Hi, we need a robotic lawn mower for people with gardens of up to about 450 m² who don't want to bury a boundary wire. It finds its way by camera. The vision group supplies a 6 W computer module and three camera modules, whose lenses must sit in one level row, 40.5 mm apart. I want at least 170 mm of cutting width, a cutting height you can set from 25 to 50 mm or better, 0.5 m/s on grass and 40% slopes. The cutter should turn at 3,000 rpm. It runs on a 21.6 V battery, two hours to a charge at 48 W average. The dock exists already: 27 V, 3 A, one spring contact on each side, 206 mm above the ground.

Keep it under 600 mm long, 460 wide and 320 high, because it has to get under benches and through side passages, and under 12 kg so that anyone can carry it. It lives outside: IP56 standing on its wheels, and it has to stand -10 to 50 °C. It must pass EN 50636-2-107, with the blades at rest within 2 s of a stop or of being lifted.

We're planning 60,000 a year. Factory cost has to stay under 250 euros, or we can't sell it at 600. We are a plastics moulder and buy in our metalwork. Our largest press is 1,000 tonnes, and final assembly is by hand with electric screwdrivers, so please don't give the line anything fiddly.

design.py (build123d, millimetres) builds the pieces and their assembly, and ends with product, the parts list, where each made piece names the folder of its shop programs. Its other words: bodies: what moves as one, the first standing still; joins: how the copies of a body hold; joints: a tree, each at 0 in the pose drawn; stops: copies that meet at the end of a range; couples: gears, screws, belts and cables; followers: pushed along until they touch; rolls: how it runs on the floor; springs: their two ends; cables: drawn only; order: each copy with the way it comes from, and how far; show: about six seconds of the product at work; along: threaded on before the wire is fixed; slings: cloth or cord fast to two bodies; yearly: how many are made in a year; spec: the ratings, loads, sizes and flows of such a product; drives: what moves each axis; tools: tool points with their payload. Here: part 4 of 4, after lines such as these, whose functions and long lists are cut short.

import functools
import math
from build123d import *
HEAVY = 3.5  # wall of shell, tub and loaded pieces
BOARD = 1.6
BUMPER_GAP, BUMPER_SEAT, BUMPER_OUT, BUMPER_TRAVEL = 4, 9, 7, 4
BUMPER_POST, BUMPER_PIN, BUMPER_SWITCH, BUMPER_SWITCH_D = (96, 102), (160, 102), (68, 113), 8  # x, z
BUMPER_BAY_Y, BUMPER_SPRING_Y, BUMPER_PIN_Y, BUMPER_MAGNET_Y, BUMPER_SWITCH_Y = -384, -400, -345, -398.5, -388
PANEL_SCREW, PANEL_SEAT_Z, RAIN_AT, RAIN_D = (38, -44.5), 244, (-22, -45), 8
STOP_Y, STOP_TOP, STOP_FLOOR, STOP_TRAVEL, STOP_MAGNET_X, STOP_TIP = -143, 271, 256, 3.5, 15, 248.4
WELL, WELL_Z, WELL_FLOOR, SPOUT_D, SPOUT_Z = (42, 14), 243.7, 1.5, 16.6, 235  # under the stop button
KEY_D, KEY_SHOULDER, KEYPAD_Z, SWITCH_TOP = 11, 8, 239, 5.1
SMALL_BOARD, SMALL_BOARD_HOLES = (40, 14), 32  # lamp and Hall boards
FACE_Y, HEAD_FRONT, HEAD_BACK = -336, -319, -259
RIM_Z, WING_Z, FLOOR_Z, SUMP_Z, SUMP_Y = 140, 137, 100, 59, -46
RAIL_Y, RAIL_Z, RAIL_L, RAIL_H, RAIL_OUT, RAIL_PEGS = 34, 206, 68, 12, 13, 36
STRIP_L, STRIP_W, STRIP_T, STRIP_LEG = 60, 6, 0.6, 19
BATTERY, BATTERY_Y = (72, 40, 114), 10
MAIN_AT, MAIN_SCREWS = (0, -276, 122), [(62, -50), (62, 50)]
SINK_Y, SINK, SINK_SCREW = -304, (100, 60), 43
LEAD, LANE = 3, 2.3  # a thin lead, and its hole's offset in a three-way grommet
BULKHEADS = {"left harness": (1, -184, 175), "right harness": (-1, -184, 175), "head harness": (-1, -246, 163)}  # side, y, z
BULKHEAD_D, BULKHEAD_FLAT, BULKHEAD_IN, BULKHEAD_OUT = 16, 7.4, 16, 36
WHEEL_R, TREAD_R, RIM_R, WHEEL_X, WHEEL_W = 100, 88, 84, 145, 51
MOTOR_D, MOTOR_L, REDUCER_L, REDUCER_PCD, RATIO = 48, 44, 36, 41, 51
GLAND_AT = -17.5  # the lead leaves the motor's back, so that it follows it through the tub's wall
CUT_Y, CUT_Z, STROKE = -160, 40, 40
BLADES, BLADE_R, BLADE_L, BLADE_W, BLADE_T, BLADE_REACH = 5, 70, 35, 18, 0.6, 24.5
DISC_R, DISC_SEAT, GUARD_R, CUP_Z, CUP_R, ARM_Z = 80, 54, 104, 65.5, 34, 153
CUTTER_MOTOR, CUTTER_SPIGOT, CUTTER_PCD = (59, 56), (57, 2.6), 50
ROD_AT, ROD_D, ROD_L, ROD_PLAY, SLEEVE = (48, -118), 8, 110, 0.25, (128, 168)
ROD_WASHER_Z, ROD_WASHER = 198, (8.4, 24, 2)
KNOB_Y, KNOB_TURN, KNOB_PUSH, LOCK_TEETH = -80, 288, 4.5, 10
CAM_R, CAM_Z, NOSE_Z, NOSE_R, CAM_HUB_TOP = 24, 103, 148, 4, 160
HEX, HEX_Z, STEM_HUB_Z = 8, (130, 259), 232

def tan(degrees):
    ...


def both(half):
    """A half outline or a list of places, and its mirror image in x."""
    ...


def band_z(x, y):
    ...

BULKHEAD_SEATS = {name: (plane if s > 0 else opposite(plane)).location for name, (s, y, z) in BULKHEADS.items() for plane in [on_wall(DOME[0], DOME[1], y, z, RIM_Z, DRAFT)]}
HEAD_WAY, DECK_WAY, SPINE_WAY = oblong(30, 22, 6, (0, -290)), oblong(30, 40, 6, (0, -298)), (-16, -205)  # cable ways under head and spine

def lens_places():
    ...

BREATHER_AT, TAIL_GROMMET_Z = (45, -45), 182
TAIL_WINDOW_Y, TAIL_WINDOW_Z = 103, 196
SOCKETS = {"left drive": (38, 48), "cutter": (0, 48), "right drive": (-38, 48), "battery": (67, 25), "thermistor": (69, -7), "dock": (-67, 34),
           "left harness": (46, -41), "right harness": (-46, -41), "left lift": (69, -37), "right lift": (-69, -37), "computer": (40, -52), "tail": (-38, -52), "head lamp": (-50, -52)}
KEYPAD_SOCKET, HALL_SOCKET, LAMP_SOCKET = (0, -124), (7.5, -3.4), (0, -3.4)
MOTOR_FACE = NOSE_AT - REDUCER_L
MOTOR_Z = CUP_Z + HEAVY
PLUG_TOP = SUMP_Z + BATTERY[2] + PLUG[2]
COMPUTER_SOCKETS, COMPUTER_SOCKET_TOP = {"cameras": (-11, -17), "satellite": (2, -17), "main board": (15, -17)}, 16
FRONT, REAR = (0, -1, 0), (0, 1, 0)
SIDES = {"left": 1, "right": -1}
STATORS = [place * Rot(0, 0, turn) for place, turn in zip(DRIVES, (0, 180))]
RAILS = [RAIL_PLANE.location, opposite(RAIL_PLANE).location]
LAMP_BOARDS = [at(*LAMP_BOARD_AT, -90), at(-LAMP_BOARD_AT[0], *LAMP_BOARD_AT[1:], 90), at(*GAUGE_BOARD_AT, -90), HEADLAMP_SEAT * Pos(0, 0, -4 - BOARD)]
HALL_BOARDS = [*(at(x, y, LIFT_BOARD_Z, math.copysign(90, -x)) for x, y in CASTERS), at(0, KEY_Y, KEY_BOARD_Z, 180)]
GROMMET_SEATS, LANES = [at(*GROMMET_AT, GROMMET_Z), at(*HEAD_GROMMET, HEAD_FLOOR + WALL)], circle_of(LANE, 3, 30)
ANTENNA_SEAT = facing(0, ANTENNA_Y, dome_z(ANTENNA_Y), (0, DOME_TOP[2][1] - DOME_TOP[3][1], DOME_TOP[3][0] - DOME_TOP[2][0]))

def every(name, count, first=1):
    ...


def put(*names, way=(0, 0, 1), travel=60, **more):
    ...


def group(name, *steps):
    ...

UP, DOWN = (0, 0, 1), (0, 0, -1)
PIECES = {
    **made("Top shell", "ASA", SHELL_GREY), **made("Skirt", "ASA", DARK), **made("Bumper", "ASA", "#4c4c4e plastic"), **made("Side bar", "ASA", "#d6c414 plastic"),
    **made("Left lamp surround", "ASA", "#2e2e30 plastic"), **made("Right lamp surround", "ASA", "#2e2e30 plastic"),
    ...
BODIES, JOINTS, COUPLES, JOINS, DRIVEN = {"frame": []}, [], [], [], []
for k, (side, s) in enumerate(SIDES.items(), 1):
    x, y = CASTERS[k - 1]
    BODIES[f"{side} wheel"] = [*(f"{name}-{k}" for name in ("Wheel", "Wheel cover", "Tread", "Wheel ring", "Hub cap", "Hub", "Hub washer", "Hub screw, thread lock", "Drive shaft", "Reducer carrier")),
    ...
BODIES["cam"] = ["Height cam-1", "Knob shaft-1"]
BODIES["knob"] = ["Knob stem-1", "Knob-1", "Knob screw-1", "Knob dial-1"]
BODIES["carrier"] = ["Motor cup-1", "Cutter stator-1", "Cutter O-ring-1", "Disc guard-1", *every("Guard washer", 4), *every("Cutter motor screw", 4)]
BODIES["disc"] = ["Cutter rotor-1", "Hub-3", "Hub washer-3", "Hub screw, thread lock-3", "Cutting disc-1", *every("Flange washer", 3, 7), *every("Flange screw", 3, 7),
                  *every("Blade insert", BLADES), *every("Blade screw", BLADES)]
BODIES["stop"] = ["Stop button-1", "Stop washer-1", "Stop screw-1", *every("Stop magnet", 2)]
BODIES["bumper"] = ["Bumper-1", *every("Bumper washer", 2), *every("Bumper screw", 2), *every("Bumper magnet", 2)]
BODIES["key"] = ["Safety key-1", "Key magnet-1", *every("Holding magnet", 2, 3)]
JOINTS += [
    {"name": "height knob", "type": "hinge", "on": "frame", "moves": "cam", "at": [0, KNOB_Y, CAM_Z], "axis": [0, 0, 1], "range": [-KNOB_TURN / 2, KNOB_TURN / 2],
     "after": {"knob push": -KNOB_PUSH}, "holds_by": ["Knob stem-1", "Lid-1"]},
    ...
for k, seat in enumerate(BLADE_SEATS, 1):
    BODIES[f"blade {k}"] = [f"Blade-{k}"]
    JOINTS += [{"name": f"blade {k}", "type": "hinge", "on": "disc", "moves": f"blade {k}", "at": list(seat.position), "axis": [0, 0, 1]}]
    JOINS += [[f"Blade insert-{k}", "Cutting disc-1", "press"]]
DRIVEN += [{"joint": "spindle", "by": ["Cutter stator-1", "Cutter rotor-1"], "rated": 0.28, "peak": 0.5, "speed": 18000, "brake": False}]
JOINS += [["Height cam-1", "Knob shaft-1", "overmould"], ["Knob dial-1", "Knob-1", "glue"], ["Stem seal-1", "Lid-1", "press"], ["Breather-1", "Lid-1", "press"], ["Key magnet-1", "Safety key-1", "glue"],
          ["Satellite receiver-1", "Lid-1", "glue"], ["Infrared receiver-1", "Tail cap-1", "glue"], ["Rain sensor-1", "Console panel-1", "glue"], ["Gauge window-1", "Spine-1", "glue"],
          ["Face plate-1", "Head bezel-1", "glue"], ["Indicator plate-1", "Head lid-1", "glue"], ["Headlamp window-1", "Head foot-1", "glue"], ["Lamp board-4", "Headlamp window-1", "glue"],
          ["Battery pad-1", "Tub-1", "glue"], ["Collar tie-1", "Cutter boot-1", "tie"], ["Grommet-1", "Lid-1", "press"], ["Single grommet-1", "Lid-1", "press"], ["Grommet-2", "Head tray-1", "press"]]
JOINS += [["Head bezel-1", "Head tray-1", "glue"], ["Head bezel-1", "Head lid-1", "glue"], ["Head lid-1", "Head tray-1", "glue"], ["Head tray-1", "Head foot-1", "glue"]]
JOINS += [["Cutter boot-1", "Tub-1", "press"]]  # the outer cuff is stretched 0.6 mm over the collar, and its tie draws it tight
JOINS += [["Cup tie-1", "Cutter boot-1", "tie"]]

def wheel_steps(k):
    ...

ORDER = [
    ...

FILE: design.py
    group("tail", put("Tail cap-1"), put("Infrared receiver-1", way=REAR)), put("@tail", way=REAR), put(every("Tail cap screw", 2), way=REAR),
    put("Knob-1"), put("Knob screw-1"), put("Knob dial-1"), *wheel_steps(1), *wheel_steps(2),
    put("Hub-3", way=DOWN, travel=80), put("Hub washer-3", way=DOWN), put("Hub screw, thread lock-3", way=DOWN, travel=80),
    group("disc", put("Cutting disc-1"), put(every("Blade insert", BLADES)), put(every("Blade", BLADES), way=DOWN), put(every("Blade screw", BLADES), way=DOWN)),
    put("@disc", way=DOWN), put(every("Flange washer", 3, 7), way=DOWN, travel=70), put(every("Flange screw", 3, 7), way=DOWN, travel=70),
    put("Battery pad-1", way=DOWN, travel=190), put("Battery-1", way=DOWN, travel=190), put("Battery gasket-1", way=DOWN), put("Battery cover-1", way=DOWN), put(every("Battery cover screw", 4), way=DOWN, travel=80),
    group("key", put("Safety key-1"), put("Key magnet-1", every("Holding magnet", 2, 3), way=DOWN)), put("@key"),
]


def cable(d, *corners, finish="black rubber"):
    """A cable along corners, bent at just over three diameters."""
    corners = [Vector(c) for c in corners]
    ways = [(b - a).normalized() for a, b in zip(corners, corners[1:])]
    points = [(corners[0], ways[0])]
    for corner, a, b in zip(corners[1:], ways, ways[1:]):
        leg = 3.1 * d * tan(a.get_angle(b) / 2)
        points += [(corner - a * leg, a), (corner + b * leg, b)]
    points.append((corners[-1], ways[-1]))
    return {"d": d, "finish": finish, "through": [["frame", [round(v, 1) for v in p], [round(v, 3) for v in way]] for p, way in points]}


def into(socket, height, aside=0):
    """The last corners of a cable, down into its plug on the main board."""
    x, y = MAIN_AT[0] + SOCKETS[socket][0] + aside, MAIN_AT[1] + SOCKETS[socket][1]
    return (x, y, height), (x, y, MAIN_AT[2] + BOARD + 4)


def to_computer(socket, height):
    """Down through the main board's notch, into a socket of the computer."""
    x, y = COMPUTER_SOCKETS[socket]
    return (x, SINK_Y + y, height), (x, SINK_Y + y, FLOOR_Z + COMPUTER_SOCKET_TOP)


def through(grommet, lane, above, below):
    """The corners above and below one hole of a grommet."""
    x, y, _ = (GROMMET_SEATS[grommet] * Pos(*LANES[lane])).position
    return (x, y, above), (x, y, below)


def out_of(place, socket, z, reach):
    """The first corners of a cable, out of the side-entry plug of a small board."""
    return [(place * Pos(socket[0], -SMALL_BOARD[1] / 2 - out, z)).position for out in (0, reach)]


def to_plug(harness, back, up, reach):
    """The last corners of one of a harness plug's four leads."""
    side = BULKHEADS[harness][0]
    return [(BULKHEAD_SEATS[harness] * Pos(PACKED * side * back, PACKED * up, BULKHEAD_OUT + out)).position for out in (reach, 0)]


def from_socket(harness, reach, aside=0):
    """The first corners of a bulkhead socket's lead, inside the lid."""
    return [(BULKHEAD_SEATS[harness] * Pos(aside, 0, -BULKHEAD_IN - out)).position for out in (0, reach)]


def head_loop(back, up):
    """Slack between shell and lid for a lead of the head, and its way to the plug."""
    shift = Vector(-back, back, up) * PACKED
    way = [(52, -304, 192), (52, -268, 200), (-70, -268, 200), (-104, -272, 183), (-130, -268, 166)]
    return *(shift + corner for corner in way), *to_plug("head harness", back, up, 13.6 + PACKED * back)


def strip_leg(k):
    """The tip of a charging strip's front leg, and a corner inside the lid."""
    return [(RAILS[k] * Pos((2 * k - 1) * (STRIP_L - STRIP_T) / 2, 0, RAIL_OUT - STRIP_LEG - out)).position for out in (0, 14)]


# Rails   21.6 V, 8.8 A rated and 15 A peak: battery, through an XT60 plug and a 20 A fuse. 27 V, 3 A: dock, through a 5 A fuse and a diode to the charger (25.2 V, 2.3 A).
#         5 V, 3 A: step-down converter, fed by the dock or, through the power switch, by the battery; for computer, lamps, Hall encoders and infrared receiver.
#         3.3 V, 0.2 A: controller, latches and Hall switches.
# Motors  Cutter (4.6 A, limited to 8) and each wheel (1.7 A, limited to 3.2): an MCT8316Z bridge of 8 A, and one lead with three phases and the Hall encoder.
#         The wheels brake through their windings; the cutter has a supply switch of its own, and a resistor brake that needs no supply.
# Stop    Either of two Hall switches under the button, or a pulled key, trips a latch that brakes the wheels and cuts the cutter, past the controller.
#         Both casters hanging, or a tilt, trip the cutter's latch. Both latches stay tripped until two keys are pressed.
#         One caster hangs on any uneven lawn: the controller stops the cutter after 0.5 s of that, and starts it again if the caster is back within 10 s.
# Inputs  Left harness: four keys, stop, rain, left bumper switch and lamp. Right harness: safety key, gauge, right bumper switch and lamp.
#         A lead each: two lifted casters, infrared, the pack's thermistor.
# Vision  Head harness: three cameras, which go to the computer as does the satellite receiver, and the headlamp. Four lamp boards hang on a ULN2003.
# Each line is a jacketed lead with all its cores, and the small plugs at its ends are left out
# Body and chassis are joined only by the three harness plugs, whose leads let the body be held 120 mm up. The lid's leads let it be held 80 mm up and forward.
UNDER_BOARD, OVER_BOARD, ARCH_Z, PACKED = -1.5, BOARD + 1.5, 157, 1.7
CUTTER_PLUG = into("cutter", ARCH_Z)
CABLES = [
    cable(6, (5, BATTERY_Y - 9, PLUG_TOP + 4), (5, -20, PLUG_TOP + 4), (66, -45, 176), (69, -100, 158), (69, -215, 158), *into("battery", 156), finish="red rubber"),
    cable(2.4, (11, BATTERY_Y - 9, PLUG_TOP + 4), (11, -14, PLUG_TOP + 4), (72, -40, 172), (74.5, -100, 152), (74.5, -255, 150), *into("thermistor", 146)),
    # An arch that rolls as the cutter rises and falls
    {"d": 5, "finish": "black rubber", "through": [*(["carrier", [0, CUT_Y - 8, z], UP] for z in (MOTOR_Z + CUTTER_MOTOR[1], ARCH_Z)), *(["frame", p, DOWN] for p in CUTTER_PLUG)]},
    cable(2.4, *strip_leg(0), (-50, -18, 194), (-72, -90, 158), (-72, -200, 155), *into("dock", 146, 1.3), finish="red rubber"),
    cable(2.4, *strip_leg(1), (-68, -50, 166), (-75, -90, 155), (-75, -200, 152), *into("dock", 143, -1.3)),
    cable(LEAD, *into("computer", 142)[::-1], *to_computer("main board", 142)),
    cable(6, *from_socket("left harness", 24), (36, -245, 168), *into("left harness", 150)),
    cable(6, *from_socket("right harness", 24), (-36, -245, 172), *into("right harness", 150)),
    cable(5, *from_socket("head harness", 40, -2), *to_computer("cameras", 150)),
    cable(LEAD, *from_socket("head harness", 10, 3), *into("head lamp", 148)),
    # It is plugged into the receiver as the tail cap goes on
    cable(LEAD, (0, TAIL_WINDOW_Y, TAIL_WINDOW_Z), (0, 97, TAIL_WINDOW_Z), (0, 88, TAIL_GROMMET_Z), (0, 62, TAIL_GROMMET_Z), (-44, 42, 186), (-55, -20, 178), (-66, -90, 158),
          (-66, -190, 158), (-57, -225, 148), (-57, -280, 144), (-37, -300, 141), *into("tail", 141)),
    cable(LEAD, (ANTENNA_SEAT * Pos(0, -18, 4)).position, (25, 0, 219), (68, -40, 216.5), (68, -150, 216.5), *through(0, 1, 210, 158), *to_computer("satellite", 150)),
    cable(LEAD, *out_of(HALL_BOARDS[0], HALL_SOCKET, OVER_BOARD, 11), (87, -284, 190), (74, -252, 205), *through(0, 0, 205, 172), (62, -270, 160), *into("left lift", 150)),
    cable(LEAD, *out_of(HALL_BOARDS[1], HALL_SOCKET, OVER_BOARD, 11), (-87, -300, 182), (-60, -250, 192), (20, -245, 206), *through(0, 2, 206, 178), (0, -280, 168), *into("right lift", 158)),
    cable(LEAD, (*KEYPAD_SOCKET, KEYPAD_Z - 2), (*KEYPAD_SOCKET, 222), (35, -75, 222), (60, -75, 222), (60, -152, 222), (100, -162, 208), (128, -164, 192), *to_plug("left harness", 1, 1, 12)),
    cable(LEAD, (*RAIN_AT, band_z(*RAIN_AT) - 9), (*RAIN_AT, 229), (-35, -5, 229), (50, -15, 229), (66, -60, 226), (66, -148, 226), (102, -156, 204), (132, -158, 180), *to_plug("left harness", 1, -1, 16)),
    cable(LEAD, *out_of(LAMP_BOARDS[2], LAMP_SOCKET, UNDER_BOARD, 9.6), (SPINE_WAY[0], SPINE_WAY[1] + 2, 223), (-18, -120, 226), (-60, -120, 226), (-62, -152, 222), (-100, -162, 208), (-128, -164, 192),
          *to_plug("right harness", 1, 1, 12)),
    cable(LEAD, *out_of(HALL_BOARDS[2], HALL_SOCKET, OVER_BOARD, 9), (SPINE_WAY[0], SPINE_WAY[1] - 2, 250), (SPINE_WAY[0], SPINE_WAY[1] - 2, 218), (-18, -115, 221), (-65, -115, 221), (-72, -146, 221),
          (-102, -156, 206), (-132, -158, 180), *to_plug("right harness", 1, -1, 16)),
    cable(LEAD, *out_of(LAMP_BOARDS[3], LAMP_SOCKET, UNDER_BOARD, 28), *head_loop(-1, -1)),
]
for k, (side, s) in enumerate(SIDES.items()):
    gland, harness, (x, z) = (STATORS[k] * Pos(GLAND_AT, 0, MOTOR_FACE - MOTOR_L - 1.5)).position, f"{side} harness", BUMPER_SWITCH
    lamp_out = out_of(LAMP_BOARDS[k], LAMP_SOCKET, UNDER_BOARD, 12)
    CABLES += [cable(5, gland, (s * 22, gland.Y, WHEEL_R), (s * 22, -24, 144), (s * 69, -70, 144), (s * 69, -190, 146), *into(f"{side} drive", 150)),
               cable(LEAD, *lamp_out, (s * 92, -190, 209), (s * 62, -186, 213), (s * 62, -214, 213), (s * 104, -210, 205), (s * 128, -208, 188), *to_plug(harness, -1, 1, 12)),
               cable(LEAD, (s * x, BUMPER_SWITCH_Y + 7, z), (s * x, -362, z), (s * 76, -358, 150), (s * 124, -330, 146), (s * 124, -262, 146), (s * 132, -210, 152), *to_plug(harness, -1, -1, 16))]
for (x, z), lane, (back, up) in zip(lens_places(), (1, 2, 0), ((1, -1), (-1, 1), (1, 1))):
    CABLES += [cable(LEAD, (x, HEAD_FRONT, z), *([(x, -307, z)] if x else []), *through(1, lane, z, 194 + 3 * up), *head_loop(back, up))]

product = {
    "name": "Robotic lawn mower",
    "yearly": 60000,
    "pieces": PIECES,
    "bodies": BODIES,
    "joins": JOINS,
    "joints": JOINTS,
    "couples": COUPLES,
    "drives": DRIVEN,
    "followers": [{"joint": "cutter lift", "between": ["Motor cup-1", "Height cam-1"], "toward": -1}],
    "stops": [{"joint": "height knob", "at": s * KNOB_TURN / 2, "between": ["Height cam-1", "Tub-1"]} for s in (-1, 1)]
    + [{"joint": "knob push", "at": -KNOB_PUSH, "between": ["Knob stem-1", "Knob shaft-1"]}, {"joint": "stop button", "at": -STOP_TRAVEL, "between": ["Stop button-1", "Spine-1"]},
       {"joint": "bumper", "at": BUMPER_TRAVEL, "between": ["Bumper-1", "Skirt-1"]}],
    "springs": [{"copy": "Knob spring-1", "from": ["cam", [0, KNOB_Y, CAM_HUB_TOP]], "to": ["knob", [0, KNOB_Y, STEM_HUB_Z]]},
                {"copy": "Stop spring-1", "from": ["frame", [0, STOP_Y, WELL_Z]], "to": ["stop", [0, STOP_Y, STOP_TOP - 2]]},
                *({"copy": f"Bumper spring-{k}", "from": ["bumper", [x, BUMPER_SPRING_Y, z]], "to": ["frame", [x, BUMPER_BAY_Y, z]]} for k, (x, z) in enumerate(both([BUMPER_POST]), 1)),
                *({"copy": f"Carrier spring-{k}", "from": ["carrier", [x, y, ARM_Z]], "to": ["frame", [x, y, ROD_WASHER_Z]]} for k, (x, y) in enumerate(both([ROD_AT]), 1))],
    "slings": [["Cutter boot-1", "frame", "carrier"]],
    "rolls": {"along": [0, -1, 0], "driven_by": "left wheel",
              "wheels": [["left wheel", "Tread-1"], ["right wheel", "Tread-2"], ["left caster wheel", *every("Caster wheel half", 2)], ["right caster wheel", *every("Caster wheel half", 2, 3)]]},
    "cables": CABLES,
    "order": ORDER,
    "tools": [{"on": "Cutting disc-1", "at": [0, CUT_Y, DISC_SEAT - HEAVY], "payload_kg": 0}],
    "show": [{"move": {"knob push": -KNOB_PUSH}, "seconds": 0.4}, {"move": {"height knob": KNOB_TURN / 2}, "seconds": 1.2}, {"move": {"knob push": 0}, "seconds": 0.3},
             {"move": {"spindle": 720}, "seconds": 0.6}, {"move": {"left wheel": 300, "right wheel": 300, "spindle": 4320}, "seconds": 3, "steady": True},
             {"move": {"bumper": BUMPER_TRAVEL}, "seconds": 0.2}, {"move": {"bumper": 0}, "seconds": 0.2},
             {"move": {"stop button": -STOP_TRAVEL}, "seconds": 0.3}, {"move": {"stop button": 0}, "seconds": 0.2}],
    "spec": {"size": [413, 525, 281], "grams": 10600, "volts": 21.6, "watts": 48, "run_hours": 2, "ip": 56, "rpm": 3000, "use": "outdoor, wet", "celsius": [-10, 50]},
}
